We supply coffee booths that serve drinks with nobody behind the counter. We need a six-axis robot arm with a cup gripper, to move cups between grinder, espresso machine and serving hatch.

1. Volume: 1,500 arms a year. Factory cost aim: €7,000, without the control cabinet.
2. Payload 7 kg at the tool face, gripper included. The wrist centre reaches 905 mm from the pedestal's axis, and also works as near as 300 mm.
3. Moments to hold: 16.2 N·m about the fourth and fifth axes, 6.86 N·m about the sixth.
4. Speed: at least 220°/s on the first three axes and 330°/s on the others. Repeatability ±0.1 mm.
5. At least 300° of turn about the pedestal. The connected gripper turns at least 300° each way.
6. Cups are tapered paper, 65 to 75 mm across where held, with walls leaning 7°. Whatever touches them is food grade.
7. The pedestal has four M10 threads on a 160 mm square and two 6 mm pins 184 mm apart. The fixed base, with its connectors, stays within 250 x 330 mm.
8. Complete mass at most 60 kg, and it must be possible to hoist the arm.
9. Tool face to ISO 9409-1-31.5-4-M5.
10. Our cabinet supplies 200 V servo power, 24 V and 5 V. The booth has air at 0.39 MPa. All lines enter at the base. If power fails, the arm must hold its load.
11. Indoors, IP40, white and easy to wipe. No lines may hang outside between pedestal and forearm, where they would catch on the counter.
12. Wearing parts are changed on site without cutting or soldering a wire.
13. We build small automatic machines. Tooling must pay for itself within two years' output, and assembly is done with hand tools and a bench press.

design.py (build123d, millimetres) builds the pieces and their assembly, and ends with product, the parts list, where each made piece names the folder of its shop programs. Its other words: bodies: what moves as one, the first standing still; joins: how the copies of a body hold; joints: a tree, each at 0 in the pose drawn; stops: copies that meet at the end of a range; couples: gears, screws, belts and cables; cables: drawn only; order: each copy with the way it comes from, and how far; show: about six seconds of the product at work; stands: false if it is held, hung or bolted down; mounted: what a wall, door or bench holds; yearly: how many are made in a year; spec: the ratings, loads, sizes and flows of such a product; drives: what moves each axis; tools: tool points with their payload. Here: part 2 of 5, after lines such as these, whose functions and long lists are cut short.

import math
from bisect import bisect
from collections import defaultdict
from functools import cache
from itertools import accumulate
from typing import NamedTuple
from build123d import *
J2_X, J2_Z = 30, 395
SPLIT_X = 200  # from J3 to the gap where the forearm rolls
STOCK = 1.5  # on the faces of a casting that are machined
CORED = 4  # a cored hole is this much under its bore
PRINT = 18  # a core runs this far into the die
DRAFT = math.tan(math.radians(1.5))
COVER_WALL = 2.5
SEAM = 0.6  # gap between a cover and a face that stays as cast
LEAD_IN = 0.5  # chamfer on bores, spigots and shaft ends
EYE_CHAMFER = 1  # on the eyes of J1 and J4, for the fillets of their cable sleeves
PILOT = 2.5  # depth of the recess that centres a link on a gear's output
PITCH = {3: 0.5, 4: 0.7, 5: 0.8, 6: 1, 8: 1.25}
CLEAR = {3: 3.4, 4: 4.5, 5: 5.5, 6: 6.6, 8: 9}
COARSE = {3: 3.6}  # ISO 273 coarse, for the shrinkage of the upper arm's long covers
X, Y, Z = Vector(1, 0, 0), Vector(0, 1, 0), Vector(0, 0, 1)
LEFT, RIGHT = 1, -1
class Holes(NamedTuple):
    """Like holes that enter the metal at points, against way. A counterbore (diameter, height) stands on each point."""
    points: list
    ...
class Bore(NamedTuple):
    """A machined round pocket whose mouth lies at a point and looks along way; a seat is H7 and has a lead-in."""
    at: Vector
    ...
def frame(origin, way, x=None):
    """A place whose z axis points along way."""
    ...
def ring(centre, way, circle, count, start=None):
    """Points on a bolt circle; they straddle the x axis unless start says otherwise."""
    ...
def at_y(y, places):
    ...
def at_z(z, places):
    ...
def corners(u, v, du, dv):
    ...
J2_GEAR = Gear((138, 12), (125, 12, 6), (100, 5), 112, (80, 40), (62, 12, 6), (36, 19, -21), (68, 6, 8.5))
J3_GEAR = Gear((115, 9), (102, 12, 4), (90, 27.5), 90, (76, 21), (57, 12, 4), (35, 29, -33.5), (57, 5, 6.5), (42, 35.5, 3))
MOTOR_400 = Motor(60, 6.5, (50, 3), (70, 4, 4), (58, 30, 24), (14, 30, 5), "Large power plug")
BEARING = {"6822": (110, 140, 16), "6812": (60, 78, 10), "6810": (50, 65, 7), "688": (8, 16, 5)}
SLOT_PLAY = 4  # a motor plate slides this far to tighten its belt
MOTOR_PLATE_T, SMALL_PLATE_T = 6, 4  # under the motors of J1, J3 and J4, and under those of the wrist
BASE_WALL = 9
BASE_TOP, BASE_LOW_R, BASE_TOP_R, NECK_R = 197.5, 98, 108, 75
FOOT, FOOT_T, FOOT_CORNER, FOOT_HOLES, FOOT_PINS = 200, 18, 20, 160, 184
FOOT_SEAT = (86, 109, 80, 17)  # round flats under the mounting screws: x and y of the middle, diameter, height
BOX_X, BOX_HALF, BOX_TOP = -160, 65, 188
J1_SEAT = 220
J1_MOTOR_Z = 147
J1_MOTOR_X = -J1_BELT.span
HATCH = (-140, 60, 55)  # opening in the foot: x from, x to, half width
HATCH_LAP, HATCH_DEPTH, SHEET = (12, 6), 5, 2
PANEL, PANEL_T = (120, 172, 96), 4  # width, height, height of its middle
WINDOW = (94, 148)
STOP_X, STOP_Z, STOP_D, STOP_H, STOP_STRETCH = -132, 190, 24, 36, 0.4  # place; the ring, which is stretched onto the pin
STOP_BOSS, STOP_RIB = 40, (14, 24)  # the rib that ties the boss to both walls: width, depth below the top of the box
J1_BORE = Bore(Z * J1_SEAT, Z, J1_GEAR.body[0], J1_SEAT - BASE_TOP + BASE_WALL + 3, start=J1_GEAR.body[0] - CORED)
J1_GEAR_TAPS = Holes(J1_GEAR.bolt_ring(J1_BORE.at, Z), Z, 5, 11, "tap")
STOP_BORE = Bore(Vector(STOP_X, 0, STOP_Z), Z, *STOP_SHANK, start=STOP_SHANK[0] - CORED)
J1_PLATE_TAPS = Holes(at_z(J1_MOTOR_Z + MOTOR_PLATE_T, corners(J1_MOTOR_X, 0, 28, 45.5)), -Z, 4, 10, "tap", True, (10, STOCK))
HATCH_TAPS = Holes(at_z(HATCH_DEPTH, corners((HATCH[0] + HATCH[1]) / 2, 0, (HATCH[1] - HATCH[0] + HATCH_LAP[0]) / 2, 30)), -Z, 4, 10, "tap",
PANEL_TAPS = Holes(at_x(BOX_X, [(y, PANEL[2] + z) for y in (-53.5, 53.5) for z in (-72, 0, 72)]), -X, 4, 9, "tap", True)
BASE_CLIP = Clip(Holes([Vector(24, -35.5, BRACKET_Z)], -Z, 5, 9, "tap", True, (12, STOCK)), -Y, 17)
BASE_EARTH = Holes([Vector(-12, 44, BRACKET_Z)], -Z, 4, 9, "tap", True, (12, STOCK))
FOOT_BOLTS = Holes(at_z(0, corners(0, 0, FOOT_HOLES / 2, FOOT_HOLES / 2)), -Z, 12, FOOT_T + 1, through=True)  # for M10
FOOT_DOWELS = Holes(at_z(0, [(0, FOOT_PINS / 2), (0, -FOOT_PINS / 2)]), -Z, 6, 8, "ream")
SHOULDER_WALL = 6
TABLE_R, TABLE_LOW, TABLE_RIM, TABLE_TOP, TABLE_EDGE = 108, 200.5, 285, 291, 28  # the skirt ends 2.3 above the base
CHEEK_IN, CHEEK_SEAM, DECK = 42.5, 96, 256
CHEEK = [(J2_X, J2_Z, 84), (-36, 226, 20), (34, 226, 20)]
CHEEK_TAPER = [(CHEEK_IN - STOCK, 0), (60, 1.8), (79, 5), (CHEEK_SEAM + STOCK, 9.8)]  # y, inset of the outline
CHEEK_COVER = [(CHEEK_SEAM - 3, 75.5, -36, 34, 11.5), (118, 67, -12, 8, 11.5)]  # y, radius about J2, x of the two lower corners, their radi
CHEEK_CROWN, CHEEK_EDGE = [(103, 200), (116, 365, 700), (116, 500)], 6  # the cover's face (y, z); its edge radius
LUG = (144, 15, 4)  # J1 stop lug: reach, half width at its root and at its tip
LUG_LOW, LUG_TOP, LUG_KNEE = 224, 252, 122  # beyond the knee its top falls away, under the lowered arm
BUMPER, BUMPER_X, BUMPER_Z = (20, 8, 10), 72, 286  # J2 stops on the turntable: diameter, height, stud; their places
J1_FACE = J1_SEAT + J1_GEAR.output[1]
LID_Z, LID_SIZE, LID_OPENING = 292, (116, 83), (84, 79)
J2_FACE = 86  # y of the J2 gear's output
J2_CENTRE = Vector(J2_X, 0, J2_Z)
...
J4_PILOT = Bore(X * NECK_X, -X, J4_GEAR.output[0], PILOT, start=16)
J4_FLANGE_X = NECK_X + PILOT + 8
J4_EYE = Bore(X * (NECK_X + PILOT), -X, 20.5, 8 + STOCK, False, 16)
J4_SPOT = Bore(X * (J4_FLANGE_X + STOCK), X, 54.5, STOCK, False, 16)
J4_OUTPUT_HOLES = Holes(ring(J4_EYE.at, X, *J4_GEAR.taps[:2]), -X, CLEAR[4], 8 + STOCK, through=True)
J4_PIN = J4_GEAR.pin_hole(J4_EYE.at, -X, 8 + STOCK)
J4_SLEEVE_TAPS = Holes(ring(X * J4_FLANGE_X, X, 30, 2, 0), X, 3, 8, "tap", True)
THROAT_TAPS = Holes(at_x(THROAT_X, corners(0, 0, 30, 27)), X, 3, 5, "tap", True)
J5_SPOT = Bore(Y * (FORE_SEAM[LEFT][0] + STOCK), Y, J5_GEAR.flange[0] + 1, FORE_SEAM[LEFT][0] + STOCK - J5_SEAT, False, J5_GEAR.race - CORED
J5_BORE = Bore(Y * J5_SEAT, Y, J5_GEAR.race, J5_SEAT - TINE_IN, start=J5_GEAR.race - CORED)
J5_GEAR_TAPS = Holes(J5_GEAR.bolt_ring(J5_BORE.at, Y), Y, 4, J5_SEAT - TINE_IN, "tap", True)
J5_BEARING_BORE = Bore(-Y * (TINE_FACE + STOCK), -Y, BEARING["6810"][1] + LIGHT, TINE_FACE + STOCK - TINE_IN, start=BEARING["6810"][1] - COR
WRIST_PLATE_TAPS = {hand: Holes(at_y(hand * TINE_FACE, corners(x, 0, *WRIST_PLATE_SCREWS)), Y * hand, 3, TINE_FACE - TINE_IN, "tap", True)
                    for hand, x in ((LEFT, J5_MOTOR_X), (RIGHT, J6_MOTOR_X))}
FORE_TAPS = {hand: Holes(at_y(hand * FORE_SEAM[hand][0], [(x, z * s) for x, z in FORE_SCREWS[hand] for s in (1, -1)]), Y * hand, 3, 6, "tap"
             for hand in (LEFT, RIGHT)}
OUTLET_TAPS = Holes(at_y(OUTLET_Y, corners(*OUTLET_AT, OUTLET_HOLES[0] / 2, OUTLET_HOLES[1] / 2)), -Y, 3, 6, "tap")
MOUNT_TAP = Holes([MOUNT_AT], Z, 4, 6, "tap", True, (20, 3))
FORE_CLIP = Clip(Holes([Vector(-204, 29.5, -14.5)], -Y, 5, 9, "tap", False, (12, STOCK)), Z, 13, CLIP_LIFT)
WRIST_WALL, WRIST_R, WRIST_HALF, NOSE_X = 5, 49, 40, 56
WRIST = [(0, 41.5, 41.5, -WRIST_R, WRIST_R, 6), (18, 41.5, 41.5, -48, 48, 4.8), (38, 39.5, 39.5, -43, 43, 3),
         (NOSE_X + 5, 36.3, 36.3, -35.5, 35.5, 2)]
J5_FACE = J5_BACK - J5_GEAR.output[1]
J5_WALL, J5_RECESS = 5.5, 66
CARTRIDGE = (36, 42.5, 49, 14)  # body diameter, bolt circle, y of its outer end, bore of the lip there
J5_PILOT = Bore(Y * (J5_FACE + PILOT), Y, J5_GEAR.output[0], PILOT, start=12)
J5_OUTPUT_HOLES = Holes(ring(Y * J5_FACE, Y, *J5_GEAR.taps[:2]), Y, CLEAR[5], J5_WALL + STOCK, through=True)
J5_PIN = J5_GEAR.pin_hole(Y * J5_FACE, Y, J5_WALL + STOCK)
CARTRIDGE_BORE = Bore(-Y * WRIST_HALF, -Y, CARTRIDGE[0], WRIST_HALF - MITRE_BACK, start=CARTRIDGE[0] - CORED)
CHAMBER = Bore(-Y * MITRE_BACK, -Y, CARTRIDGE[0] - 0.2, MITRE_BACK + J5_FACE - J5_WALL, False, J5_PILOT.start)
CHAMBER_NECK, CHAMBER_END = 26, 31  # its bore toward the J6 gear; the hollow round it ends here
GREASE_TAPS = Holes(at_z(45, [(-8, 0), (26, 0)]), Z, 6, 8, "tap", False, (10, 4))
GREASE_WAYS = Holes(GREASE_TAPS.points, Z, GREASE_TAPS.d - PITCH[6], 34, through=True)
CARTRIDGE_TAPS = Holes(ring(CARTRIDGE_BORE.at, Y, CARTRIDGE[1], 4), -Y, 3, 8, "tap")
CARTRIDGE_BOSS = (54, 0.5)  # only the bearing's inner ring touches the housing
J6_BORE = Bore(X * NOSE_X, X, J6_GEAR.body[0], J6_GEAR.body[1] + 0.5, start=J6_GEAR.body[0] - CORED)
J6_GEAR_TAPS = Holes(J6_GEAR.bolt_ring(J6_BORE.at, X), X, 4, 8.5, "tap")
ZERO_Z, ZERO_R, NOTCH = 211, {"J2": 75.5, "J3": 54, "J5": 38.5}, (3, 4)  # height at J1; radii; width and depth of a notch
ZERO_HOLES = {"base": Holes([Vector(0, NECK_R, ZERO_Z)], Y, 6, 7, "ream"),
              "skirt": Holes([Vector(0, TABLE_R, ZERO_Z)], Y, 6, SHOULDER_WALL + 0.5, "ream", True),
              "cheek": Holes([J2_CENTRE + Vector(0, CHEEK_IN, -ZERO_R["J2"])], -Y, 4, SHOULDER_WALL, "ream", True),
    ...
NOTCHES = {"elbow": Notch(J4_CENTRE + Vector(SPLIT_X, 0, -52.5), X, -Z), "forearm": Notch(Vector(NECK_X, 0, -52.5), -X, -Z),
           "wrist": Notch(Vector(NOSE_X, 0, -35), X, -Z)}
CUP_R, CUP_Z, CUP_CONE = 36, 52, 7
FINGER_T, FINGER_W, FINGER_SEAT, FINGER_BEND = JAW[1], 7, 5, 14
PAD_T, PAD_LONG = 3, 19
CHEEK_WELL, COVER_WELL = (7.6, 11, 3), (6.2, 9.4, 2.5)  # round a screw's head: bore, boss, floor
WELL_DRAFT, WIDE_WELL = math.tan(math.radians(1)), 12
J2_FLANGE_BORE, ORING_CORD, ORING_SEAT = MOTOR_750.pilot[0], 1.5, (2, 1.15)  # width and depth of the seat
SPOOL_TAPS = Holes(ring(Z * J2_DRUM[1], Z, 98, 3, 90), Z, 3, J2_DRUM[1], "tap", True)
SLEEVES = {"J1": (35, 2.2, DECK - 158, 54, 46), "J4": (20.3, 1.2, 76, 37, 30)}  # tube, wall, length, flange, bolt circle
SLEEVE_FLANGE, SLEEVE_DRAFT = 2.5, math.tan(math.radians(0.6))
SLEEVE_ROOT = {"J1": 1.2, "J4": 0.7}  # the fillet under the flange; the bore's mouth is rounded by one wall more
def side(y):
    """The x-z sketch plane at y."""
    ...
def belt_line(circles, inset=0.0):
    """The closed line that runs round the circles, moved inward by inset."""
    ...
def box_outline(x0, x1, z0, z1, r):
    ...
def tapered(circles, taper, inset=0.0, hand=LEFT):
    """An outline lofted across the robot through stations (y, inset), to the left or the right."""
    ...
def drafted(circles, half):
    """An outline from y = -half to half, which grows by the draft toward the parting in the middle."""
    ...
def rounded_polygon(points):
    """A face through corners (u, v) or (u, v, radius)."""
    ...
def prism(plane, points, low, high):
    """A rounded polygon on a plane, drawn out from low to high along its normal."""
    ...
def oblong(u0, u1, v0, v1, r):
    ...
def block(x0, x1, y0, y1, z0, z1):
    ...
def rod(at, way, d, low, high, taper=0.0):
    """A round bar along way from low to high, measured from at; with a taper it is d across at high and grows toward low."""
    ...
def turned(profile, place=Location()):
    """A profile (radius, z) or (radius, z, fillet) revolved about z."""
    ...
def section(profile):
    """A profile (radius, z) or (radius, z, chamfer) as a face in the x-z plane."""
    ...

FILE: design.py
def chamfered(profile):
    points, out = [Vector(c[0], c[1]) for c in profile], []
    for k, c in enumerate(profile):
        sides = (points[k - 1], points[(k + 1) % len(points)])
        out += [points[k] + (p - points[k]).normalized() * c[2] for p in sides] if len(c) > 2 else [points[k]]
    return out


def core_pin(at, way, d, low, high):
    """A round core across the pull, whose end is pointed so that its print leaves the die."""
    return turned([(0, low), (d / 2, low), (d / 2, high), (0, high + d / 8)], frame(at, way))


def drill_depth(holes):
    """A blind thread is drilled three pitches deeper than it is tapped."""
    return holes.depth + (3 * PITCH[holes.d] if holes.kind == "tap" and not holes.through else 0)


def cutter(feature):
    """The room that a bore, or one hole of a pattern, leaves."""
    r, deep = feature.d / 2, feature.depth
    if isinstance(feature, Bore):
        mouth = [(r + LEAD_IN, 0.5), (r + LEAD_IN, 0), (r, -LEAD_IN)] if feature.seat else [(r, 0.5)]
        return turned([(0, 0.5), *mouth, (r, -deep), (0, -deep)])
    wide, high = feature.counterbore or (0, 0)
    mouth = [(0, high + 0.5), (wide / 2, high + 0.5), (wide / 2, 0), (r, 0)] if wide else [(0, 0.5), (r, 0.5)]
    if feature.kind == "tap" and not feature.through:
        core = r - PITCH[feature.d] / 2
        return turned([*mouth, (r, -deep), (core, -deep), (core, -drill_depth(feature)), (0, -drill_depth(feature))])
    deep += 0.5 * feature.through
    return turned([*mouth, (r, -deep), (0, -deep)])


def machine(*features):
    """Cuts bores and hole patterns into the part that is being built."""
    for feature in features:
        with Locations(*[frame(p, feature.way) for p in ([feature.at] if isinstance(feature, Bore) else feature.points)]):
            add(cutter(feature), mode=Mode.SUBTRACT)


def eye_chamfer(at, eye):
    """The room that the chamfer leaves at the far end of an eye."""
    return rod(at, eye.way, eye.d - 1, -0.5, EYE_CHAMFER + 0.5, 1)


def notch(mark):
    """The room that a zero notch leaves."""
    wide, deep = NOTCH
    return Solid.extrude(Plane(mark.at - mark.way * deep, x_dir=mark.out, z_dir=mark.way) * Face(belt_line([(0, 0, wide / 2), (8, 0, wide / 2)])),
                         mark.way * (deep + 1))


def quarter(x, half, z0, z1, full, hand, up):
    """A quarter of a link's outline across x. It leans in by the draft from the middle plane."""
    mid, high, lean = (z0 + z1) / 2, (z1 - z0) / 2, DRAFT * half
    turns = [k * math.pi / 400 for k in range(200)]
    fine = [Vector(half * (r := math.sin(t) ** (2 / full)), (high - lean * r) * math.cos(t) ** (2 / full)) for t in turns] + [Vector(half, 0)]
    run = [0, *accumulate((b - a).length for a, b in zip(fine, fine[1:]))]
    spots = [(bisect(run, s := run[-1] * k / 9) - 1, s) for k in range(1, 9)]
    points = [fine[0], *(fine[i] + (fine[i + 1] - fine[i]) * ((s - run[i]) / (run[i + 1] - run[i])) for i, s in spots), fine[-1]]
    ways = [Vector(half, -lean).normalized() * (run[-1] / 9), Vector(0, -run[-1] / 9)]
    turn = hand * up
    return Edge.make_spline([Vector(x, hand * p.X, mid + up * p.Y) for p in points[::turn]],
                            [Vector(0, hand * w.X, up * w.Y) * turn for w in ways[::turn]],
                            parameters=list(range(10)), scale=False)


def even(rows, step=10):
    """Rows at even steps of x, on curves that pass through the given ones and never overshoot them."""
    gaps = [b[0] - a[0] for a, b in zip(rows, rows[1:])]
    rates = [[(v - u) / h for u, v in zip(a, b)] for a, b, h in zip(rows, rows[1:], gaps)]
    slopes = [rates[0], *([2 * p * q / (p + q) if p * q > 0 else 0 for p, q in zip(a, b)] for a, b in zip(rates, rates[1:])), rates[-1]]
    count, out = round(sum(gaps) / step), []
    for i in range(count + 1):
        x = rows[0][0] + i * sum(gaps) / count
        k = min(bisect([r[0] for r in rows], x), len(gaps)) - 1
        t, h = (x - rows[k][0]) / gaps[k], gaps[k]
        out.append([(1 + 2 * t) * (1 - t) ** 2 * a + t * (1 - t) ** 2 * h * p + t * t * (3 - 2 * t) * b + t * t * (t - 1) * h * q
                    for a, b, p, q in zip(rows[k], rows[k + 1], slopes[k], slopes[k + 1])])
    return out


@cache
def limb(name, wall=0.0):
    """A link lofted along x through its rows, closed at x = 0 by a drum about the y axis. With wall: the room inside."""
    rows = even({"elbow": ELBOW, "forearm": FORE, "wrist": WRIST}[name])
    near = [(rows[max(k - 1, 0)], rows[min(k + 1, len(rows) - 1)]) for k in range(len(rows))]
    thick = [[wall * math.hypot(1, (b[i] - a[i]) / (b[0] - a[0]) if abs(r[0]) > 1 else 0) for i in (1, 2, 3, 4)] for r, (a, b) in zip(rows, near)]
    sections = [[quarter(r[0], r[2] - t[1] if hand == LEFT else r[1] - t[0], r[3] + t[2], r[4] - t[3], r[5], hand, up)
                 for hand, up in ((RIGHT, 1), (LEFT, 1), (LEFT, -1), (RIGHT, -1))] for r, t in zip(rows, thick)]
    (right, left, *_), way = (sections[-1], 1) if name == "forearm" else (sections[0], -1)
    drum = Solid.revolve(Face(Wire([right, left, Edge.make_line(left @ 1, right @ 0)])), 180, Axis((0, 0, 0), (0, way, 0)))
    return Solid.make_loft([Wire(s) for s in sections]).fuse(drum, glue=True, tol=1e-4).solid()


def round_flank(blank, hand, steep, radius):
    """Rounds the rim of the faces that look to one side."""
    flank = [f for f in blank.faces() if f.normal_at().Y * hand > steep]
    rim = [e for f in flank for e in f.edges() if sum(any(e.is_same(g) for g in other.edges()) for other in flank) == 1]
    return blank.fillet(radius, rim).solid()


def arm_front_view(out, knee, waist):
    """The upper arm seen from the front, (y, z): the waist flares at 45 degrees up to the knee."""
    low = knee - (out - waist)
    left = [(waist, -100), (waist, low, 14), (out, knee, 30), (out, 540)]
    return left + [(-c[0], *c[1:]) for c in left[::-1]]


@cache
def arm_skin(wall=0.0, hand=LEFT):
    """One side of the upper arm with its cover on. With wall: the room inside."""
    front_view = prism(Plane.YZ, arm_front_view(FORK_OUT - wall, KNEE + 0.4 * wall, HUB_HALF - wall), -120, 120)
    return round_flank((tapered(ARM, ARM_TAPER, wall, hand) & front_view).solid(), hand, 0.6, ARM_EDGE - wall)


# ================================================================ castings
class Casting(NamedTuple):
    """A casting before it is machined: its outside, the room that its sand cores leave (with their prints), and what stands in that room."""
    outside: Part
    room: Part
    bosses: list

    @property
    def core(self):
        return self.room.cut(*self.bosses) if self.bosses else self.room


def pour(casting):
    """Adds the raw casting to the part that is being built."""
    add(casting.outside)
    add(casting.core, mode=Mode.SUBTRACT)


def bosses_at(holes, d, length, rise=STOCK):
    """A boss behind each hole of a pattern."""
    return [rod(p, holes.way, d, -length, rise) for p in holes.points]


@cache
def base_casting():
    half, floor = FOOT / 2, HATCH_DEPTH + HATCH_TAPS.depth
    with BuildPart() as outside:
        # the foot
        add(drafted(box_outline(-half, half, -STOCK, FOOT_T, 3), half))
        add(prism(Plane.XY, oblong(-half - 2, half + 2, -half - 1, half + 1, FOOT_CORNER), -9, 30), mode=Mode.INTERSECT)
        # the cone, with the neck for the J1 gear
        add(turned([(0, 4), (BASE_LOW_R - 1, 4), (BASE_TOP_R, BASE_TOP, 2), (NECK_R, BASE_TOP + 4, 3), (NECK_R, J1_SEAT + STOCK),
                    (0, J1_SEAT + STOCK + 4)]))
        # the connector box, with the boss of the J1 stop
        box = drafted(box_outline(BOX_X - STOCK, -50, -STOCK + 0.2, BOX_TOP, 8), BOX_HALF)
        add(box.fillet(4, [e for e in box.edges() if abs(e.center().Y) > BOX_HALF - 0.1]))
        r = STOP_BOSS / 2
        add(turned([(0, BOX_TOP - 4), (r + 1, BOX_TOP - 4), (r, STOP_Z + STOCK), (0, STOP_Z + STOCK + 1)], Pos(STOP_X, 0, 0)))
    top, inner = BASE_TOP - BASE_WALL, BOX_HALF - SHOULDER_WALL
    stop_core = core_pin(STOP_BORE.at, Z, STOP_BORE.start, -STOP_BORE.depth - 2, PRINT / 2)
    with BuildPart() as room:
        add(turned([(0, floor), (BASE_LOW_R - BASE_WALL, floor, 8), (BASE_TOP_R - BASE_WALL, top, 6), (0, top + 3)]))
        box = block(BOX_X + PANEL_TAPS.depth, -40, -inner, inner, floor, BOX_TOP - SHOULDER_WALL)
        add(box.fillet(3, box.edges()))
        # openings: neck, hole of the stop, hatch in the foot, window behind the panel
        add([core_pin(Z * top, Z, J1_BORE.start, -5, J1_SEAT - top + PRINT), stop_core])
        add(drafted(box_outline(HATCH[0], HATCH[1], -PRINT - 6, floor + 4, 3), HATCH[2]))
        add(drafted(box_outline(BOX_X - PRINT - 4, BOX_X + 14, PANEL[2] - WINDOW[1] / 2, PANEL[2] + WINDOW[1] / 2, 3), WINDOW[0] / 2))
    z = J1_MOTOR_Z + MOTOR_PLATE_T
    # two ledges carry the motor plate
    ledges = [prism(Plane.XY, [(J1_MOTOR_X - 36, 36 * s, 4), (J1_MOTOR_X + 36, 36 * s, 4), (J1_MOTOR_X + 36, 93 * s), (-84, 57 * s), (-86, 61 * s),
                               (J1_MOTOR_X - 36, 61 * s)],
                    z + 1, z + J1_PLATE_TAPS.depth) for s in (1, -1)]
    brackets = [prism(Plane.XY, oblong(p.X - 9, p.X + 9, *sorted((p.Y - 8 * s, BASE_TOP_R * s)), 5), p.Z + 1,
                      p.Z + holes.depth) + bosses_at(holes, 11.6, 5)
                for holes, s in ((BASE_CLIP.tap, RIGHT), (BASE_EARTH, LEFT)) for p in holes.points]
    wide, deep = STOP_RIB
    rib = prism(Plane.XZ, oblong(STOP_X - wide / 2, STOP_X + wide / 2, BOX_TOP - deep, BOX_TOP + wide, 4), -BOX_HALF, BOX_HALF)
    stop = (rod(STOP_BORE.at, Z, STOP_BOSS, -STOP_BORE.depth, -4) + rib) - stop_core
    return Casting(outside.part, room.part, [*ledges, *brackets, *bosses_at(J1_PLATE_TAPS, 9.6, 5), stop])


def hatch_outline(gap=0.0):
    lap, half = HATCH_LAP[0] + gap, HATCH[2] + HATCH_LAP[1] + gap
    return oblong(HATCH[0] - lap, HATCH[1] + lap, -half, half, 10 + gap)


def make_base():
    """It stands on four screws and two dowels, and holds the J1 drive and the connectors."""
    with BuildPart() as base:
        pour(base_casting())
        add([block(-200, 200, -200, 200, -20, 0), block(-90, 90, -90, 90, J1_SEAT, 260), block(-200, BOX_X, -90, 90, -20, 200),
             rod(STOP_BORE.at, Z, STOP_BOSS + 4, 0, 9)], mode=Mode.SUBTRACT)
        add(prism(Plane.XY, hatch_outline(SEAM), -1, HATCH_DEPTH), mode=Mode.SUBTRACT)
        x, y, d, high = FOOT_SEAT
        add([rod(p, Z, d, 0, 4) for p in at_z(high, corners(0, 0, x, y))], mode=Mode.SUBTRACT)
        machine(J1_BORE, J1_GEAR_TAPS, STOP_BORE, J1_PLATE_TAPS, BASE_CLIP.tap, BASE_EARTH, HATCH_TAPS, PANEL_TAPS, FOOT_BOLTS, FOOT_DOWELS,
                ZERO_HOLES["base"])
    return base.part


def turntable(wall=0.0):
    low = DECK - 1 if wall else TABLE_LOW - STOCK
    return turned([(0, low - 4 * (not wall)), (TABLE_R - wall, low), (TABLE_R - wall, TABLE_RIM - wall, TABLE_EDGE - wall), (0, TABLE_TOP - wall)])


def cheek(hand, wall=0.0):
    """A cheek of the shoulder up to its cover, or the room in it."""
    taper = [(y + (wall if k == 0 else PRINT * (k == 3) * bool(wall)), inset + 7 * (k == 3) * bool(wall)) for k, (y, inset) in enumerate(CHEEK_TAPER)]
    whole = tapered(CHEEK, taper, wall, hand)
    return whole & block(-200, 200, -200, 200, DECK + 4, 600) if wall else whole


def above_deck(y, lift):
    """All that lies beyond y and above the deck; the floor has draft."""
    hand, reach = math.copysign(1, y), 130 - abs(y)
    return prism(Plane.YZ, [(y, DECK + lift[0]), (hand * 130, DECK + lift[0] + lift[1] * reach * DRAFT), (hand * 130, 600), (y, 600)], -200, 200)


@cache
def shoulder_casting():
    wall, under = SHOULDER_WALL, J1_FACE - PILOT
    with BuildPart() as outside:
        # the turntable with the left cheek, and the root of the right one
        add(turntable())
        add([cheek(LEFT) & block(-200, 200, CHEEK_IN, 200, 0, 600), cheek(RIGHT) & block(-200, 200, -200, -CHEEK_IN - 3, 0, DECK + 9)])
        # the stop lug, and the pad under the lid
        reach, root, tip = LUG
        flanks = [(TABLE_R - 9, -root), (TABLE_R, -root), (reach, -tip, 3), (reach, tip, 3), (TABLE_R, root), (TABLE_R - 9, root)]
        profile = [(reach + 1, LUG_LOW + 3, 3), (LUG_KNEE, LUG_TOP - 3, 3), (TABLE_R - 2, LUG_TOP - 3, 3), (TABLE_R - 2, LUG_LOW + 3, 3)]
        add(prism(Plane.XY, flanks, LUG_LOW - 3, LUG_TOP + 3) & drafted(profile, root + 1))
        add(prism(Plane.XY, oblong(-LID_SIZE[0] / 2, LID_SIZE[0] / 2, -CHEEK_IN - 3, LID_SIZE[1] / 2 + 0.4, 12), TABLE_RIM - 3, LID_Z + STOCK))
        # steps for the right cheek and the left cover
        add([above_deck(-CHEEK_IN - STOCK, (STOCK + 1.8, -1)), above_deck(CHEEK_SEAM + STOCK, (STOCK, -1))], mode=Mode.SUBTRACT)
    with BuildPart() as room:
        add(turntable(wall) & block(-200, 200, CHEEK_FLANGE + 2 - CHEEK_IN, CHEEK_SEAM - 12, DECK - 6, 400))
        add(cheek(LEFT, wall) & block(-200, 200, 0, J2_FACE, 0, 600))
        # openings in the cheek: round the J2 gear, at its output, and a window below
        add(rod(J2_CENTRE, Y, J2_GEAR.flange[0] + 4, 10, 56))
        add(rod(J2_CENTRE, Y, J2_PILOT.start - 2, 70, CHEEK_SEAM + PRINT, DRAFT))
        add(tapered(box_outline(-26, 48, 278, 332, 14), [(70, 0), (CHEEK_SEAM + PRINT, 1.2)]))
        # openings in the turntable: under the lid, the cable port, the eye on J1
        add(prism(Plane.XY, oblong(-LID_OPENING[0] / 2, LID_OPENING[0] / 2, -LID_OPENING[1] / 2, LID_OPENING[1] / 2, 36), DECK + STOCK, LID_Z + 12))
        add(tapered(box_outline(*CABLE_PORT, 6), [(20, 0), (CHEEK_IN + PRINT, 1)], hand=RIGHT))
        add(rod(Z * under, Z, J1_EYE.start, -5, 25))
        # the skirt hangs over the J1 gear
        skirt = turned([(0, TABLE_LOW - PRINT - 12), (TABLE_R - wall, TABLE_LOW - PRINT), (TABLE_R - wall, under + 6, 6), (58, under + 6, 3),
                        (56, under - STOCK), (0, under - STOCK)])
        add(skirt)
        between = [(J2_X, J2_Z, 89), (-44, 262, 20), (62, 262, 20)]  # the core that forms the inner face of the cheek
        add(Solid.make_loft([side(y) * belt_line(between, abs(y) * DRAFT) for y in (-20, 0, CHEEK_IN)], True) - outside.part)
    bosses = [rod(J2_CENTRE, Y, J2_PILOT.d + 12, J2_FACE - PILOT - STOCK, J2_FACE + 2) - rod(J2_CENTRE, Y, J2_PILOT.start, 0, 120),
              rod(Z * DECK, Z, J1_SPOT.d - 0.4, -6, STOCK) - rod(Z * DECK, Z, J1_EYE.start, -9, 9), *bosses_at(LID_TAPS, 12, LID_TAPS.depth, -2),
              *bosses_at(CHEEK_BRACKET_TAP, 8, CHEEK_BRACKET_TAP.depth, 0), *bosses_at(CHEEK_DOWELS[LEFT], 12, 16, -2),
              # posts under the J2 stops, and a pad behind the J1 lug
              *bosses_at(BUMPER_TAPS, 16, BUMPER_Z - DECK + 7, -1),
              prism(Plane.XY, oblong(TABLE_R - 15, TABLE_R + 9, -24, 24, 8), LUG_LOW - 4, DECK - 4)]
    return Casting(outside.part, room.part, bosses)


def make_shoulder():
    """The turntable on the J1 output, with the left cheek, which holds the J2 output."""
    with BuildPart() as shoulder:
        pour(shoulder_casting())
        add([block(-200, 200, -200, 200, 100, TABLE_LOW), above_deck(-CHEEK_IN, (0, 0)), above_deck(CHEEK_SEAM, (0, 0)),
             block(-100, 100, -60, LID_SIZE[1] / 2 + 0.6, LID_Z, LID_Z + 9), rod(J1_PILOT.at, -Z, 116, 0, 9),
             rod(J2_PILOT.at, -Y, J2_PILOT.d + 14, 0, 9)], mode=Mode.SUBTRACT)
        machine(J1_PILOT, J1_EYE, J1_SPOT, J1_OUTPUT_HOLES, J1_PIN, J1_SLEEVE_TAPS, LID_TAPS, BUMPER_TAPS, J2_PILOT, J2_OUTPUT_HOLES, J2_PIN,
                CHEEK_TAPS[LEFT], CHEEK_BOLT_TAPS, CHEEK_DOWELS[LEFT], CHEEK_BRACKET_TAP, ZERO_HOLES["skirt"], ZERO_HOLES["cheek"])
        add(eye_chamfer(Z * DECK, J1_EYE), mode=Mode.SUBTRACT)
    return shoulder.part


@cache
def shoulder_cheek_casting():
    wall, seam = SHOULDER_WALL, -CHEEK_SEAM - STOCK
    with BuildPart() as outside:
        add([turntable(), cheek(RIGHT)])
        add(above_deck(STOCK - CHEEK_IN, (SEAM, 1)), mode=Mode.INTERSECT)
        add(block(-200, 200, -200, seam, 0, 600), mode=Mode.SUBTRACT)
    with BuildPart() as room:
        add(cheek(RIGHT, wall))
        add(block(-200, 200, -200, 0, 0, DECK + 5), mode=Mode.SUBTRACT)
        # openings: the bearing's bore and the cable port
        add(rod(J2_CENTRE, Y, J2_BEARING_BORE.start, -70, PRINT - CHEEK_IN, DRAFT / 3))
        add(tapered(box_outline(CABLE_PORT[0], CABLE_PORT[1], CABLE_PORT[2] + 2.5, CABLE_PORT[3], 6), [(CHEEK_IN - PRINT, 1), (CHEEK_IN + 12, 0)],
                    hand=RIGHT))
    seat = rod(J2_CENTRE, -Y, 156, CHEEK_IN + 2, CHEEK_IN + J2_BEARING_BORE.depth) - rod(J2_CENTRE, -Y, J2_BEARING_BORE.start + 0.6, 0, 99)
    bosses = [seat, *bosses_at(CHEEK_TAPS[RIGHT], 11, CHEEK_TAPS[RIGHT].depth), *bosses_at(CHEEK_BOLT_HOLES, 14, 5),
              *bosses_at(CHEEK_DOWELS[RIGHT], 17, 14), *bosses_at(CHEEK_CLIP.tap, 11, 12), *bosses_at(CHEEK_EARTH, 11, 9)]
    return Casting(outside.part, room.part, bosses)


def make_shoulder_cheek():
    """The right cheek holds J2's second bearing, and leads the harness up to it."""
    with BuildPart() as part:
        pour(shoulder_cheek_casting())
        add([block(-200, 200, -CHEEK_IN, 0, 0, 600), block(-200, 200, -200, -CHEEK_SEAM, 0, 600)], mode=Mode.SUBTRACT)
        machine(J2_BEARING_BORE, CHEEK_TAPS[RIGHT], CHEEK_BOLT_HOLES, CHEEK_DOWELS[RIGHT], CHEEK_CLIP.tap, CHEEK_EARTH)
        wide, deep = ORING_SEAT
        add(rod(J2_CENTRE + Y * CREEP_RING_Y, Y, BEARING["6822"][1] + 2 * deep, -wide / 2, wide / 2), mode=Mode.SUBTRACT)
    return part.part


def slope_height(y):
    """Where the sloping seam of the upper arm's cover crosses y."""
    return KNEE + y - FORK_OUT + SLOPE_SEAM


def arm_cover_zone(hand, seam, gap=0.0):
    """What a cover of the upper arm takes of the skin: all beyond the seam."""
    low, waist = ARM_COVER_LOW + gap, HUB_HALF + gap
    outline = [(waist, low), (160, low - 8), (160, 600), (seam, 600), (seam, slope_height(seam) - gap), (waist, slope_height(waist) - gap)]
    return prism(Plane.YZ, [(hand * y, z) for y, z in outline], -200, 200)


def arm_shelf(hand):
    """The sloping wall that carries the lower screws of a cover."""
    inner, rise = HUB_HALF - ARM_WALL, ARM_WALL * math.sqrt(2)
    foot = slope_height(inner) + rise
    outline = [(inner, 160), (130, 160), (130, SHELF_TOP + 3), (inner + SHELF_TOP - foot, SHELF_TOP), (inner, foot)]
    return prism(Plane.YZ, [(hand * y, z) for y, z in outline], -200, 200)


@cache
def arm_slot(wall=0.0):
    slot = prism(Plane.XZ, [(x, z - wall * (1 if x < 50 else 1.6) * (z < 500), *[r - wall for r in rest]) for x, z, *rest in SLOT], -SLOT_HALF - wall,
                 SLOT_HALF + wall)
    return slot.fillet(SLOT_CORNER - 5 + wall,
                       [e for e in slot.edges() if 240 < e.center().Z < 330 and e.center().X < 69 and abs(e.center().Y) > SLOT_HALF - 1])


def arm_motor_floor():
    """The floor under the left cover, with the window for the J3 motor."""
    x, z, half = J3_MOTOR_AT.X, J3_MOTOR_AT.Z, MOTOR_400.frame / 2 + 2
    floor = tapered(ARM, [(SLOT_HALF, 4), (FORK_FLOOR, 4.2)]) & block(-99, 99, -99, 99, 213, 330)
    return floor - prism(Plane.XZ, oblong(x - half, x + half, z - half - 2, z + half, 5), -99, 99)


def arm_slope_bosses(hand):
    return [rod(holes.points[0], holes.way, 11, -holes.depth - 4, STOCK, 2 * DRAFT) for holes in ARM_TAPS[hand][1:]]

@cache
def upper_arm_casting():
    joint = prism(Plane.YZ, [(ARM_JOINT - STOCK, ARM_JOINT_LOW + STOCK), (-130, ARM_JOINT_LOW - 1), (-130, 600), (ARM_JOINT - STOCK, 600)], -200, 200)
    seat = rod(J3_CENTRE, -Y, J3_GEAR.flange[0], -SLOT_HALF - 2, STOCK - J3_SEAT)  # of the J3 gear
    with BuildPart() as outside:
        add([arm_skin(0, LEFT), arm_skin(0, RIGHT)])
        # the faces of the hub
        for hand in (LEFT, RIGHT):
            add([rod((0, 0, 0), Y * hand, 2 * HUB_R - 4, 22, HUB_HALF - 0.2, DRAFT),
                 rod((0, 0, 0), Y * hand, HUB_FACE, 30, HUB_HALF + STOCK, 4 * DRAFT)])
        add([joint, arm_cover_zone(LEFT, ARM_SEAM + STOCK), arm_slot()], mode=Mode.SUBTRACT)
        add(seat)
        add(arm_slope_bosses(LEFT))
    with BuildPart() as room:
        add([arm_skin(ARM_WALL, LEFT), arm_skin(ARM_WALL, RIGHT) - block(-200, 200, -200, ARM_JOINT + 10, ARM_JOINT_LOW - ARM_WALL, 600)])
        add([arm_slot(ARM_WALL), arm_shelf(LEFT)], mode=Mode.SUBTRACT)
        x, z, half = J3_MOTOR_AT.X, J3_MOTOR_AT.Z, MOTOR_400.frame / 2 + 2
        # windows in the joint face, for the J3 motor and the harness
        add([tapered(box_outline(x - half, x + half, z - half, z + half + 0.5, 14), [(10, -0.3), (PRINT - ARM_JOINT, 0.7)], hand=RIGHT),
             tapered(box_outline(x - 23, x + 27, 210, z, 8), [(10, -0.3), (PRINT - ARM_JOINT - 2, 0.7)], hand=RIGHT)])
        # cored bores of J2 and J3
        add([rod((0, 0, 0), Y, HUB_BORE.start - 1, 20, HUB_HALF + PRINT, DRAFT), rod((0, 0, 0), -Y, J2_DRUM_BORE.start, 20, HUB_HALF + PRINT, DRAFT),
             rod(J3_CENTRE, Y, J3_BORE.start, 20, FORK_FLOOR + 5)])
        between = Solid.make_loft([side(y) * belt_line(ARM, abs(y) * DRAFT - 7) for y in (-20, 0, SLOT_HALF + 1)], True)  # the core in the fork
        add((between & arm_slot()) - seat.cut(rod(J3_CENTRE, Y, J3_BORE.start, 0, 99)))
    # rings inside the hub take the screws of gear and drum
    rings = [rod((0, 0, 0), Y * hand, 2 * HUB_R - 10, HUB_HALF - thick, HUB_HALF - 3) - rod((0, 0, 0), Y * hand, d, 0, 99)
             for hand, thick, d in ((LEFT, HUB_BORE.depth, HUB_BORE.start + 1), (RIGHT, J2_DRUM[1] + J2_DRUM_TAPS.depth, J2_DRUM_BORE.start + 2))]
    bosses = [*bosses_at(ARM_TAPS[LEFT][0], 9.5, ARM_SEAM - FORK_FLOOR + 2), *bosses_at(J3_PLATE_TAPS, 11, J3_PLATE_TAPS.depth)]
    return Casting(outside.part, room.part, [*rings, arm_motor_floor(), *bosses])


def make_upper_arm():
    """Hub, waist and left tine; it carries the drives of J2 and J3."""
    with BuildPart() as arm:
        pour(upper_arm_casting())
        add([block(-200, 200, -200, ARM_JOINT, ARM_JOINT_LOW, 600), block(-200, 200, ARM_SEAM, 200, 0, 600), rod(J3_BORE.at, -Y, 120, 0, 9),
             *(rod((0, 0, 0), Y * hand, HUB_FACE + 6, HUB_HALF, 50) for hand in (LEFT, RIGHT))], mode=Mode.SUBTRACT)
        machine(HUB_BORE, J2_GEAR_TAPS, J2_DRUM_BORE, J2_DRUM_TAPS, J3_BORE, J3_GEAR_TAPS, J3_PLATE_TAPS, *ARM_TAPS[LEFT], ARM_BOLT_TAPS,
                ARM_DOWELS[LEFT], ZERO_HOLES["hub"])
    return arm.part


@cache
def arm_cheek_casting():
    zone = prism(Plane.YZ, [(ARM_JOINT + STOCK, ARM_JOINT_LOW + SEAM), (-130, ARM_JOINT_LOW + 3), (-130, 600), (ARM_JOINT + STOCK, 600)], -200, 200)
    seat = rod(J3_CENTRE, -Y, 92, SLOT_HALF - 2, SLOT_HALF + J3_BEARING_BORE.depth + 3)
    with BuildPart() as outside:
        add(arm_skin(0, RIGHT) & zone)
        notches = [well(p, -Y, SHELF_NOTCH, 12, Z) for p in ARM_BOLT_HOLES.points if p.Z < SHELF_TOP]
        add([arm_cover_zone(RIGHT, ARM_SEAM + STOCK), arm_slot(), *notches], mode=Mode.SUBTRACT)
        add([seat, *arm_slope_bosses(RIGHT)])
    with BuildPart() as room:
        add(arm_skin(ARM_WALL, RIGHT) & block(-200, 200, -200, ARM_JOINT - ARM_FLANGE - STOCK, ARM_JOINT_LOW + 5, 600))
        add([arm_slot(ARM_WALL), arm_shelf(RIGHT)], mode=Mode.SUBTRACT)
        x, z, half = J3_MOTOR_AT.X, J3_MOTOR_AT.Z, MOTOR_400.frame / 2 + 2
        # windows in the joint face, and the bearing's bore
        add([tapered(box_outline(x - half + 2, x + half, z - half, z + half - 0.5, 14), [(-ARM_JOINT - 12, 0.7), (45, 0)], hand=RIGHT),
             tapered(box_outline(x - 23, x + 27, 210, z, 8), [(-ARM_JOINT - 10, 0.7), (44, 0)], hand=RIGHT),
             rod(J3_CENTRE, -Y, J3_BEARING_BORE.start, 40, 80)])
        # the core in the fork
        between = Solid.make_loft([side(y) * belt_line(ARM, abs(y - ARM_JOINT - STOCK) * DRAFT - 7)
                                   for y in (ARM_JOINT + 10, ARM_JOINT + STOCK, -SLOT_HALF - 1)], True)
        add((between & arm_slot()) - (seat - rod(J3_CENTRE, -Y, J3_BEARING_BORE.start, 0, 99)))
    bosses = [*bosses_at(ARM_TAPS[RIGHT][0], 9.5, ARM_SEAM - FORK_FLOOR + 2), *bosses_at(ARM_CLIP.tap, 11, 12),
              *bosses_at(ARM_SOCKET_TAPS, 9, 8)]
    return Casting(outside.part, room.part, [seat - rod(J3_CENTRE, -Y, J3_BEARING_BORE.start, 0, 99), *bosses])


def make_arm_cheek():
    """The right tine holds J3's second bearing, and leads the harness up to it."""
    with BuildPart() as part:
        pour(arm_cheek_casting())
        add([block(-200, 200, ARM_JOINT, 0, 0, 600), block(-200, 200, -200, -ARM_SEAM, 0, 600), rod(J3_BEARING_BORE.at, Y, 96, 0, 9)],
            mode=Mode.SUBTRACT)
        machine(J3_BEARING_BORE, *ARM_TAPS[RIGHT], ARM_BOLT_HOLES, ARM_DOWELS[RIGHT], ARM_CLIP.tap, ARM_SOCKET_TAPS, ZERO_HOLES["arm tine"])
    return part.part


def end_stock(x, way, centre=(0, 0, 0)):
    """Cuts a lofted link off beyond a face that is machined at x, and leaves the stock there a little pointed."""
    return turned([(0, STOCK + 3), (80, STOCK - 1), (80, 30), (0, 30)], frame(Vector(centre) + X * x, way))


def back_zone(gap=0.0):
    """What the rear cover takes of the elbow housing; its edge has draft."""
    outline = box_outline(-BACK_HALF, BACK_HALF, -BACK_HIGH, BACK_HIGH, 8)
    edge = Solid.make_loft([Plane.YZ.offset(x) * belt_line(outline, (-45 - x) * DRAFT - gap) for x in (-30, -120)], True)
    return edge - rod((0, 0, 0), Y, 2 * (BACK_R - gap), -99, 99)


def belt_hatch_zone(gap=0.0):
    """What the cover over the J4 belt takes of the elbow housing's underside; its edge has draft."""
    outline = box_outline(*BELT_HATCH, 8)
    return Solid.make_loft([Plane.XY.offset(z) * belt_line(outline, (-30 - z) * DRAFT - gap) for z in (-12, -90)], True)


def across_j4(outline, low, high, grow=0.0):
    """An outline in y and z, drawn out along the J4 axis; low and high count from the seat of the motor's plate."""
    return Solid.extrude(Plane.YZ.offset(J4_PLATE_TAPS.points[0].X + low) * Face(belt_line(outline, -grow)), X * (high - low))


@cache
def elbow_casting():
    with BuildPart() as outside:
        add(limb("elbow"))
        add(end_stock(SPLIT_X, X, J4_CENTRE), mode=Mode.SUBTRACT)
        # the pad on top
        x, long, wide, top = LAMP_PAD
        add(drafted(box_outline(x - long / 2, x + long / 2, 68.5, top - 0.7, 2), wide / 2))
        add(turned([(0, 70), (11, 70), (10.5, top + 0.1), (0, top + 0.6)], Pos(x, 0, 0)))
        # the seat of the J3 stop
        add(rod(J3_STOP_AT, -Y, J3_STOP_BOSS, -ELBOW_WALL, STOCK, 2 * DRAFT))
    with BuildPart() as room:
        add(limb("elbow", ELBOW_WALL) & block(-99, J4_SEAT - J4_BORE.depth, -99, 99, -99, 99))
        # metal round the recess for the J3 gear, under its screws, and round the drum
        add([rod((0, 0, 0), Y, J3_RECESS + 2, J3_FACE - 4, 60), block(-80, 30, J3_FACE - 4, 60, -80, 80),
             rod((0, 0, 0), Y, J3_RECESS + 10, J3_FACE - 3, 60),
             rod((0, 0, 0), Y, J3_SPOT.d + 14, J3_SPOT.at.Y, J3_FACE), rod((0, 0, 0), -Y, J3_DRUM[0] + 10, -J3_DRUM_Y - J3_DRUM_TAPS.depth, 60)],
            mode=Mode.SUBTRACT)
        # the wall behind the rear cover
        add(prism(Plane.XZ, [(-80, -56), (-30, -56), (-30, 56), (-80, 56)], -60, 60) - rod((0, 0, 0), Y, 2 * BACK_R - 12, -99, 99),
            mode=Mode.SUBTRACT)
        # cored recesses and bores of J3 and J4
        add([rod((0, 0, 0), Y, J3_RECESS - 0.5, J3_PILOT.at.Y + STOCK, ELBOW_HALF + PRINT, DRAFT), rod((0, 0, 0), Y, J3_PILOT.start, 0, 40),
             rod((0, 0, 0), Y, J3_PILOT.d - CORED, J3_FACE + STOCK, 40),
             rod((0, 0, 0), -Y, J3_DRUM[0] - CORED - 1, STOCK - J3_DRUM_Y, ELBOW_HALF + PRINT, DRAFT),
             rod((0, 0, 0), -Y, J3_DRUM_BORE.start, 30, ELBOW_HALF),
             rod(J4_CENTRE, X, J4_BORE.start, 160, SPLIT_X), core_pin(J4_CENTRE, X, J4_RECESS.d - CORED, J4_SEAT + STOCK, SPLIT_X + PRINT)])
        # the opening for the J4 motor, and the seat of its cover
        add(prism(Plane.YZ, oblong(*BACK_OPENING, 5), -75, -40))
        add(back_zone(SEAM) & drafted(box_outline(-ELBOW_R - PRINT, 0, -60, 60, 5), 50))
        # the hatch at the J4 belt
        add(belt_hatch_zone(SEAM) & drafted(box_outline(BELT_HATCH[0] - 9, BELT_HATCH[1] + 9, -40 - PRINT, 0, 5), 50))
    # two ribs with their pads carry the plate of the J4 motor
    ribs = [*(across_j4(outline, 1, J4_RIB) for outline in J4_RIBS), *(across_j4(outline, -STOCK, 2) for outline in J4_PADS)]
    # two lugs reach from the walls to the screws of the hatch
    lugs = [Solid.extrude(Plane.XY.offset(z - STOCK) * Face(belt_line([(x, y, 4.5), (x + u, y + v, 6)])), Z * (holes.depth + STOCK)) & limb("elbow", 3)
            for (x, y, z), holes, (u, v) in zip(BELT_HATCH_SCREWS, BELT_HATCH_TAPS, ((0, 26), (14, 0)))]
    return Casting(outside.part, room.part, [*ribs, *lugs, *bosses_at(J4_PLATE_TAPS, J4_BOSS - 0.4, J4_PLATE_TAPS.depth),
                                             *bosses_at(BACK_TAPS, 10, BACK_TAPS.depth), *bosses_at(BRACKET_TAPS, 13, BRACKET_TAPS.depth, 0),
                                             *bosses_at(LIFT_TAP, 18, LIFT_TAP.depth, -3), *bosses_at(J3_STOP_TAP, J3_STOP_BOSS, J3_STOP_TAP.depth)])


def make_elbow_housing():
    """It sits on the J3 output, and carries the J4 drive."""
    with BuildPart() as elbow:
        pour(elbow_casting())
        add([block(SPLIT_X, 250, -99, 99, -99, 99), rod(J3_PILOT.at, Y, J3_RECESS - 1, 0, 9),
             *(rod(p, -X, J4_BOSS + 1, 0, 4) for p in J4_PLATE_TAPS.points), *(across_j4(outline, -4, 0, 0.5) for outline in J4_PADS),
             notch(NOTCHES["elbow"])], mode=Mode.SUBTRACT)
        machine(J3_PILOT, J3_OUTPUT_HOLES, J3_PIN, J3_DRUM_BORE, J3_SPOT, J3_DRUM_TAPS, J4_RECESS, J4_BORE, J4_GEAR_TAPS, J4_PLATE_TAPS,
                ELBOW_CLIP.tap, BACK_TAPS, BRACKET_TAPS, *BELT_HATCH_TAPS, LIFT_TAP, J3_STOP_TAP, ZERO_HOLES["elbow"])
    return elbow.part


def fore_cover_zone(hand, lift=0.0, gap=0.0):
    """What a cover of the forearm takes of the skin."""
    y, x = FORE_SEAM[hand]
    return block(x + gap, 99, hand * (y + lift), hand * 130, -99, 99)


def fork_outline(grow=0.0):
    (x0, z0), (x1, z1) = THROAT
    upper = [(x0 - grow, z0 - 0.6 * grow), (x1 - grow, z1 - 0.6 * grow), (x1 - grow, 70), (70, 70)]
    return upper + [(x, -z) for x, z in upper[::-1]]


def wrist_plate_seat(hand):
    x, (long, high) = WRIST_PLATE_TAPS[hand].points[0].X - WRIST_PLATE_SCREWS[0], WRIST_PLATE
    return pane(x, 0, (long + SLOT_PLAY + 1, high + 1), 5.5)


@cache
def forearm_casting():
    def outlet(size, r):
        (x, z), (long, high) = OUTLET_AT, size
        return box_outline(x - long / 2, x + long / 2, z - high / 2, z + high / 2, r)

    fork = prism(Plane.XZ, fork_outline(), -TINE_IN, TINE_IN).cut(block(THROAT_X - 1, THROAT_X + STOCK, -36, 36, -34, 34))
    with BuildPart() as outside:
        add(limb("forearm"))
        add([end_stock(NECK_X, -X), fore_cover_zone(LEFT, STOCK), fore_cover_zone(RIGHT, STOCK), fork], mode=Mode.SUBTRACT)
        # the pad under the outlet plate
        add(tapered(outlet(OUTLET_SIZE, 5), [(34, -1.5), (STOCK - OUTLET_Y, 0)], hand=RIGHT))
    with BuildPart() as room:
        add(limb("forearm", FORE_WALL) & block(J4_SPOT.at.X, 99, -99, 99, -99, 99))
        # the walls of the fork and the side walls, with a window for the two wrist motors
        window = prism(Plane.XZ, oblong(*MOTOR_WINDOW[:2], -MOTOR_WINDOW[2], MOTOR_WINDOW[2], 3), -99, 99)
        add(prism(Plane.XZ, fork_outline(5), -TINE_FACE - STOCK, TINE_FACE + STOCK) - window, mode=Mode.SUBTRACT)
        fingers = prism(Plane.XZ, oblong(*PLUG_NOTCH[:2], 0, PLUG_NOTCH[2], 6), -99, 0)
        for hand, x in ((LEFT, MOTOR_WINDOW[0]), (RIGHT, J6_MOTOR_X - 22)):
            add(block(x, THROAT_X, hand * TINE_IN, hand * (TINE_FACE + STOCK), -70, 70) - window - fingers, mode=Mode.SUBTRACT)
        # the seat of the J5 gear
        add(rod((0, 0, 0), Y, J5_SPOT.d - 0.4, TINE_FACE, J5_SEAT + STOCK), mode=Mode.SUBTRACT)
        # cored bores of J5, the throat and the eye on J4; the opening under the outlet plate
        add([rod((0, 0, 0), Y, J5_BORE.start, 30, 55), rod((0, 0, 0), -Y, J5_BEARING_BORE.start, 30, 55), rod(X * THROAT_X, X, THROAT_D, -12, 6),
             core_pin((0, 0, 0), -X, J4_EYE.start, 200, PRINT - NECK_X)])
        add(tapered(outlet(OUTLET_OPENING, 6), [(24, -0.8), (PRINT - OUTLET_Y, 0.5)], hand=RIGHT))
        # the core in the fork
        add(fork & drafted([(0, 0, TINE_R + 9), (-90, 46, 10), (-90, -46, 10)], TINE_IN + 1))
    bosses = [b for hand in (LEFT, RIGHT) for b in bosses_at(FORE_TAPS[hand], 9, FORE_SEAM[hand][0] - TINE_IN - 1)]
    # a rib backs the wall where the face for the outlet plate runs into it
    x, y = OUTLET_AT[0] + OUTLET_SIZE[0] / 2, OUTLET_Y + OUTLET_RIB
    rib = prism(Plane.XY, [(x - 5, y), (x + OUTLET_RIB, y), (x + 8, y - 10), (x - 5, y - 10)], -36, 36)
    return Casting(outside.part, room.part,
                   [*bosses, rib, *bosses_at(OUTLET_TAPS, 8, 10), *bosses_at(FORE_CLIP.tap, 11, 36), rod(MOUNT_AT, Z, 13, -MOUNT_TAP.depth, -1)])


def make_forearm():
    """It sits on the J4 output, carries the valves and both wrist motors, and forks round the wrist."""
    with BuildPart() as forearm:
        pour(forearm_casting())
        add([block(-300, NECK_X, -99, 99, -99, 99), fore_cover_zone(LEFT), fore_cover_zone(RIGHT), block(THROAT_X, THROAT_X + 4, -37, 37, -35, 35),
             block(NECK_X, OUTLET_AT[0] + OUTLET_SIZE[0] / 2 + 1, -99, OUTLET_Y, -50, 50), notch(NOTCHES["forearm"])], mode=Mode.SUBTRACT)
        add([prism(side(0), wrist_plate_seat(hand), *sorted((-hand * TINE_FACE, -hand * 70))) for hand in (LEFT, RIGHT)], mode=Mode.SUBTRACT)
        machine(J4_PILOT, J4_EYE, J4_SPOT, J4_OUTPUT_HOLES, J4_PIN, J4_SLEEVE_TAPS, THROAT_TAPS, J5_SPOT, J5_BORE, J5_GEAR_TAPS, J5_BEARING_BORE,
                *WRIST_PLATE_TAPS.values(), *FORE_TAPS.values(), OUTLET_TAPS, FORE_CLIP.tap, MOUNT_TAP, ZERO_HOLES["forearm tine"])
        add(eye_chamfer(X * J4_FLANGE_X, J4_EYE), mode=Mode.SUBTRACT)
    return forearm.part


@cache
def wrist_casting():
    with BuildPart() as outside:
        add(limb("wrist"))
        add(end_stock(NOSE_X, X), mode=Mode.SUBTRACT)
    with BuildPart() as room:
        add(limb("wrist", WRIST_WALL) & block(-99, CHAMBER_END, -99, J5_FACE - J5_WALL - STOCK, -99, 99))
        # the walls of the grease chamber, the posts of its ports, and metal round the cartridge
        add([rod((0, 0, 0), Y, CARTRIDGE[0] + 2 * WRIST_WALL, -50, 30), rod((0, 0, 0), X, CHAMBER_NECK + 2 * WRIST_WALL, 0, NOSE_X),
             *bosses_at(GREASE_TAPS, 13, GREASE_WAYS.depth, 5), rod((0, 0, 0), -Y, CARTRIDGE[1] + 10, WRIST_HALF - CARTRIDGE_TAPS.depth - 3.5, 50)],
            mode=Mode.SUBTRACT)
        # cored recess of J5, with a window to the hollow round the chamber
        add([rod((0, 0, 0), Y, J5_RECESS - 0.5, J5_PILOT.at.Y + STOCK, WRIST_HALF + PRINT, DRAFT), rod((0, 0, 0), Y, J5_PILOT.start, 0, 35),
             (rod((0, 0, 0), Y, J5_RECESS - 2, 0, 30) - rod((0, 0, 0), Y, J5_PILOT.d + 8, 0, 30)) & block(-99, -10, 12, 99, -99, 99)])
        # the chamber, and the cored bore of J6
        add([rod((0, 0, 0), -Y, CARTRIDGE_BORE.start, STOCK + J5_WALL - J5_FACE, WRIST_HALF + PRINT), rod((0, 0, 0), X, CHAMBER_NECK, 0, NOSE_X),
             core_pin((0, 0, 0), X, J6_BORE.start, NOSE_X - J6_BORE.depth + STOCK, NOSE_X + PRINT)])
    return Casting(outside.part, room.part, bosses_at(ZERO_HOLES["wrist"], 11, 9, -2))


def make_wrist_housing():
    """It sits on the J5 output, and carries the mitre pair and the J6 gear."""
    with BuildPart() as wrist:
        pour(wrist_casting())
        add([block(NOSE_X, 99, -99, 99, -99, 99), block(-99, 99, WRIST_HALF, 99, -99, 99), block(-99, 99, -99, -WRIST_HALF, -99, 99),
             block(-99, 99, -99, CARTRIDGE_BOSS[1] - WRIST_HALF, -99, 99) - rod((0, 0, 0), -Y, CARTRIDGE_BOSS[0], 0, 99),
             rod(J5_PILOT.at, Y, J5_RECESS - 1, 0, 9), notch(NOTCHES["wrist"])], mode=Mode.SUBTRACT)
        machine(J5_PILOT, J5_OUTPUT_HOLES, J5_PIN, CHAMBER, CARTRIDGE_BORE, CARTRIDGE_TAPS, J6_BORE, J6_GEAR_TAPS, GREASE_TAPS, GREASE_WAYS,
                ZERO_HOLES["wrist"])
    return wrist.part


# ================================================================ moulded covers, sleeves and spool
class Moulding(NamedTuple):
    """A moulded shell: its outside as if it were solid, the room in it, and the space that the cavity half of its mould fills."""
    outside: Part
    room: Part
    zone: Part


def well(at, way, d, low, outward=None):
    """A drafted post from low above a point, out through a cover; with outward it runs on to the cover's edge."""
    if not outward:
        return turned([(0, low), (d / 2, low), (d / 2 + 30 * WELL_DRAFT, low + 30), (0, low + 30)], frame(at, way))
    plane = Plane(at + way * low, x_dir=outward, z_dir=way)
    return Solid.make_loft([plane.offset(h) * belt_line([(0, 0, d / 2), (20, 0, d / 2)], -h * WELL_DRAFT) for h in (0, 30)], True)


def shell_with_wells(skin, room, zone, screws, size, wide=None):
    """A cover: the skin within its zone, with a sunk seat at each screw (point, way, outward). The seat at the point wide is a larger one."""
    bore, boss, floor = size
    bores = [WIDE_WELL if p == wide else bore for p, _, _ in screws]
    bosses = [well(p, way, d + boss - bore, 0, out) for d, (p, way, out) in zip(bores, screws)]
    outside = (skin & zone).fuse(*(b & skin for b, (_, _, out) in zip(bosses, screws) if out is None))
    wells = [well(p, way, d, floor, out) for d, (p, way, out) in zip(bores, screws)]
    return Moulding(outside.cut(*wells), room.cut(*bosses), zone.fuse(*(w for w, (_, _, out) in zip(wells, screws) if out is None)))


def mould_shell(moulding, patterns, size, clear=CLEAR):
    """Adds a cover with its screw holes to the part that is being built."""
    add(moulding.outside)
    add(moulding.room, mode=Mode.SUBTRACT)
    machine(*(Holes([p + h.way * size[2] for p in h.points], h.way, clear[h.d], size[2], through=True) for h in patterns))


@cache
def shoulder_cover(hand):
    def dome(wall):
        z = CHEEK[1][1]
        sides = Solid.make_loft([side(hand * y) * belt_line([(J2_X, J2_Z, big), (x0, z, r), (x1, z, r)], 1.1 * wall)
                                 for y, big, x0, x1, r in CHEEK_COVER], True)
        crown = prism(Plane.YZ, [(0, 500), (0, 200), *((hand * (y - wall), *rest) for y, *rest in CHEEK_CROWN)], -200, 200)
        return round_flank((sides & crown).solid(), hand, 0.98, CHEEK_EDGE - wall)

    zone = block(-200, 200, hand * CHEEK_SEAM, hand * 200, DECK + SEAM, 600)
    return shell_with_wells(dome(0), dome(COVER_WALL), zone, [(p, Y * hand, None) for p in CHEEK_TAPS[hand].points], CHEEK_WELL)


def make_shoulder_cover(hand):
    with BuildPart() as cover:
        mould_shell(shoulder_cover(hand), [CHEEK_TAPS[hand]], CHEEK_WELL)
    return cover.part


def away_from(p, a, b):
    """The way across y from the line a-b to a point."""
    run = (b - a).normalized()
    off = p - a - run * min(max((p - a).dot(run), 0), (b - a).length)
    return Vector(off.X, 0, off.Z).normalized()


@cache
def arm_cover(hand):
    rim, *slope = ARM_TAPS[hand]
    screws = [(p, rim.way, away_from(p, J3_MOTOR_AT, J3_CENTRE)) for p in rim.points] + [(h.points[0], h.way, None) for h in slope]
    return shell_with_wells(arm_skin(0, hand), arm_skin(COVER_WALL, hand), arm_cover_zone(hand, ARM_SEAM, SEAM), screws, COVER_WELL,
                            *at_y(hand * ARM_SEAM, [ARM_WIDE_SCREW[hand]]))


def make_arm_cover(hand):
    with BuildPart() as cover:
        mould_shell(arm_cover(hand), ARM_TAPS[hand], COVER_WELL, COARSE)
    return cover.part


@cache
def forearm_cover(hand):
    screws = [(p, Y * hand, away_from(p, X * NECK_X, X * 0)) for p in FORE_TAPS[hand].points]
    return shell_with_wells(limb("forearm"), limb("forearm", COVER_WALL), fore_cover_zone(hand, 0, SEAM), screws, COVER_WELL)


def make_forearm_cover(hand):
    with BuildPart() as cover:
        mould_shell(forearm_cover(hand), [FORE_TAPS[hand]], COVER_WELL)
    return cover.part


@cache
def elbow_cover():
    return shell_with_wells(limb("elbow"), rod((0, 0, 0), Y, 2 * BACK_R - 1, -60, 60), back_zone(), [(p, -X, None) for p in BACK_TAPS.points],
                            COVER_WELL)


def make_elbow_cover():
    with BuildPart() as cover:
        mould_shell(elbow_cover(), [BACK_TAPS], COVER_WELL)
    return cover.part


@cache
def belt_cover():
    return shell_with_wells(limb("elbow"), limb("elbow", COVER_WALL), belt_hatch_zone(), [(h.points[0], -Z, None) for h in BELT_HATCH_TAPS],
                            COVER_WELL)


def make_belt_cover():
    """It lies flush in the underside of the elbow housing."""
    with BuildPart() as cover:
        mould_shell(belt_cover(), BELT_HATCH_TAPS, COVER_WELL)
    return cover.part


def sleeve_outlines(joint):
    """Outside and bore of the tube that shields the cables from a hollow gear's fast input; its flange stands on z = 0."""
    tube, wall, long, flange, _ = SLEEVES[joint]
    tip = tube / 2 - long * SLEEVE_DRAFT
    outside = [(tip, -long), (tube / 2, 0, SLEEVE_ROOT[joint]), (flange / 2, 0), (flange / 2, SLEEVE_FLANGE)]
    return outside, [(tube / 2 - wall, SLEEVE_FLANGE, SLEEVE_ROOT[joint] + wall), (tip - wall, 1 - long), (tip - wall / 2, -long)]


def make_sleeve(joint):
    outside, bore = sleeve_outlines(joint)
    with BuildPart() as sleeve:
        revolve(Plane.XZ * rounded_polygon(outside + bore), Axis.Z)
        machine(Holes(ring(Z * SLEEVE_FLANGE, Z, SLEEVES[joint][4], 2, 0), Z, CLEAR[3], SLEEVE_FLANGE, through=True))
    return sleeve.part


def sector(start, end, inner, low, high):
    """All that lies between two angles about z, outside a radius."""
    return Rot(0, 0, start) * Solid.revolve(section([(inner, low), (99, low), (99, high), (inner, high)]), end - start, Axis.Z)


def spool_radius(height):
    """The outside of the J2 spool."""
    (r0, z0), (r1, z1) = next(pair for pair in zip(SPOOL, SPOOL[1:]) if height <= pair[1][1])
    return r0 + (r1 - r0) * (height - z0) / (z1 - z0)

def make_spool():
    """It carries the band of the harness, and shields it from the J2 motor."""
    rim, root = SPOOL_RIM, spool_radius(SPOOL_FOOT)
    with BuildPart() as spool:
        revolve(section([(rim, 0), (rim, SPOOL_FOOT), (root, SPOOL_FOOT), *SPOOL[1:], *((r - SPOOL_WALL, z) for r, z in SPOOL[::-1])]), Axis.Z)
        add([sector(*angles, 1, SPOOL[1][1], SPOOL[2][1]) for angles in SPOOL_WINDOWS], mode=Mode.SUBTRACT)
        add([sector(*SPOOL_NOTCH, root, -1, SPOOL_FOOT + 1), block(-99, SPOOL_FLAT - rim, -20, 20, -1, SPOOL_FOOT + 1)], mode=Mode.SUBTRACT)
        machine(Holes([Vector(p.X, p.Y, SPOOL_FOOT) for p in SPOOL_TAPS.points], Z, CLEAR[3], SPOOL_FOOT, through=True))
    return spool.part


@cache
def make_pad():
    """A wedge, thin at the top, that lies along the wall of a tapered cup."""
    half = FINGER_T / 2
    lean = half * math.tan(math.radians(CUP_CONE))
    with BuildPart() as pad:
        with BuildSketch(Plane.YZ):
            Polygon((0, -half), (PAD_T + lean, -half), (PAD_T - lean, half), (0, half), align=None)
        extrude(amount=PAD_LONG / 2, both=True)
    return pad.part


@cache
def make_j5_pad():
    """The upper J5 stop. Its face is hollowed to the wrist's nose, so that the whole of it bears."""
    with BuildPart() as pad:
        with BuildSketch(Plane(frame(J5_PAD_AT, X))):
            RectangleRounded(*J5_PAD, 2)
        extrude(amount=-WRIST_R - J5_PAD_AT.X, taper=1)
        add(limb("wrist").rotate(Axis.Y, -J5_STOP), mode=Mode.SUBTRACT)
        with BuildSketch(Plane(frame(J5_PAD_AT, X))):
            with GridLocations(J5_PEGS[1], 0, 2, 1):
                Circle(J5_PEGS[0] / 2)
        extrude(amount=-SHEET)
        chamfer(pad.edges().group_by(Axis.X)[0], LEAD_IN)
    return pad.part


# ================================================================ turned pieces
class Turning(NamedTuple):
    """The outside and the bore of a turned piece, each from its low end up: (radius, z) or (radius, z, chamfer)."""
    outside: list
    bore: list

    @property
    def profile(self):
        return self.outside + self.bore[::-1]
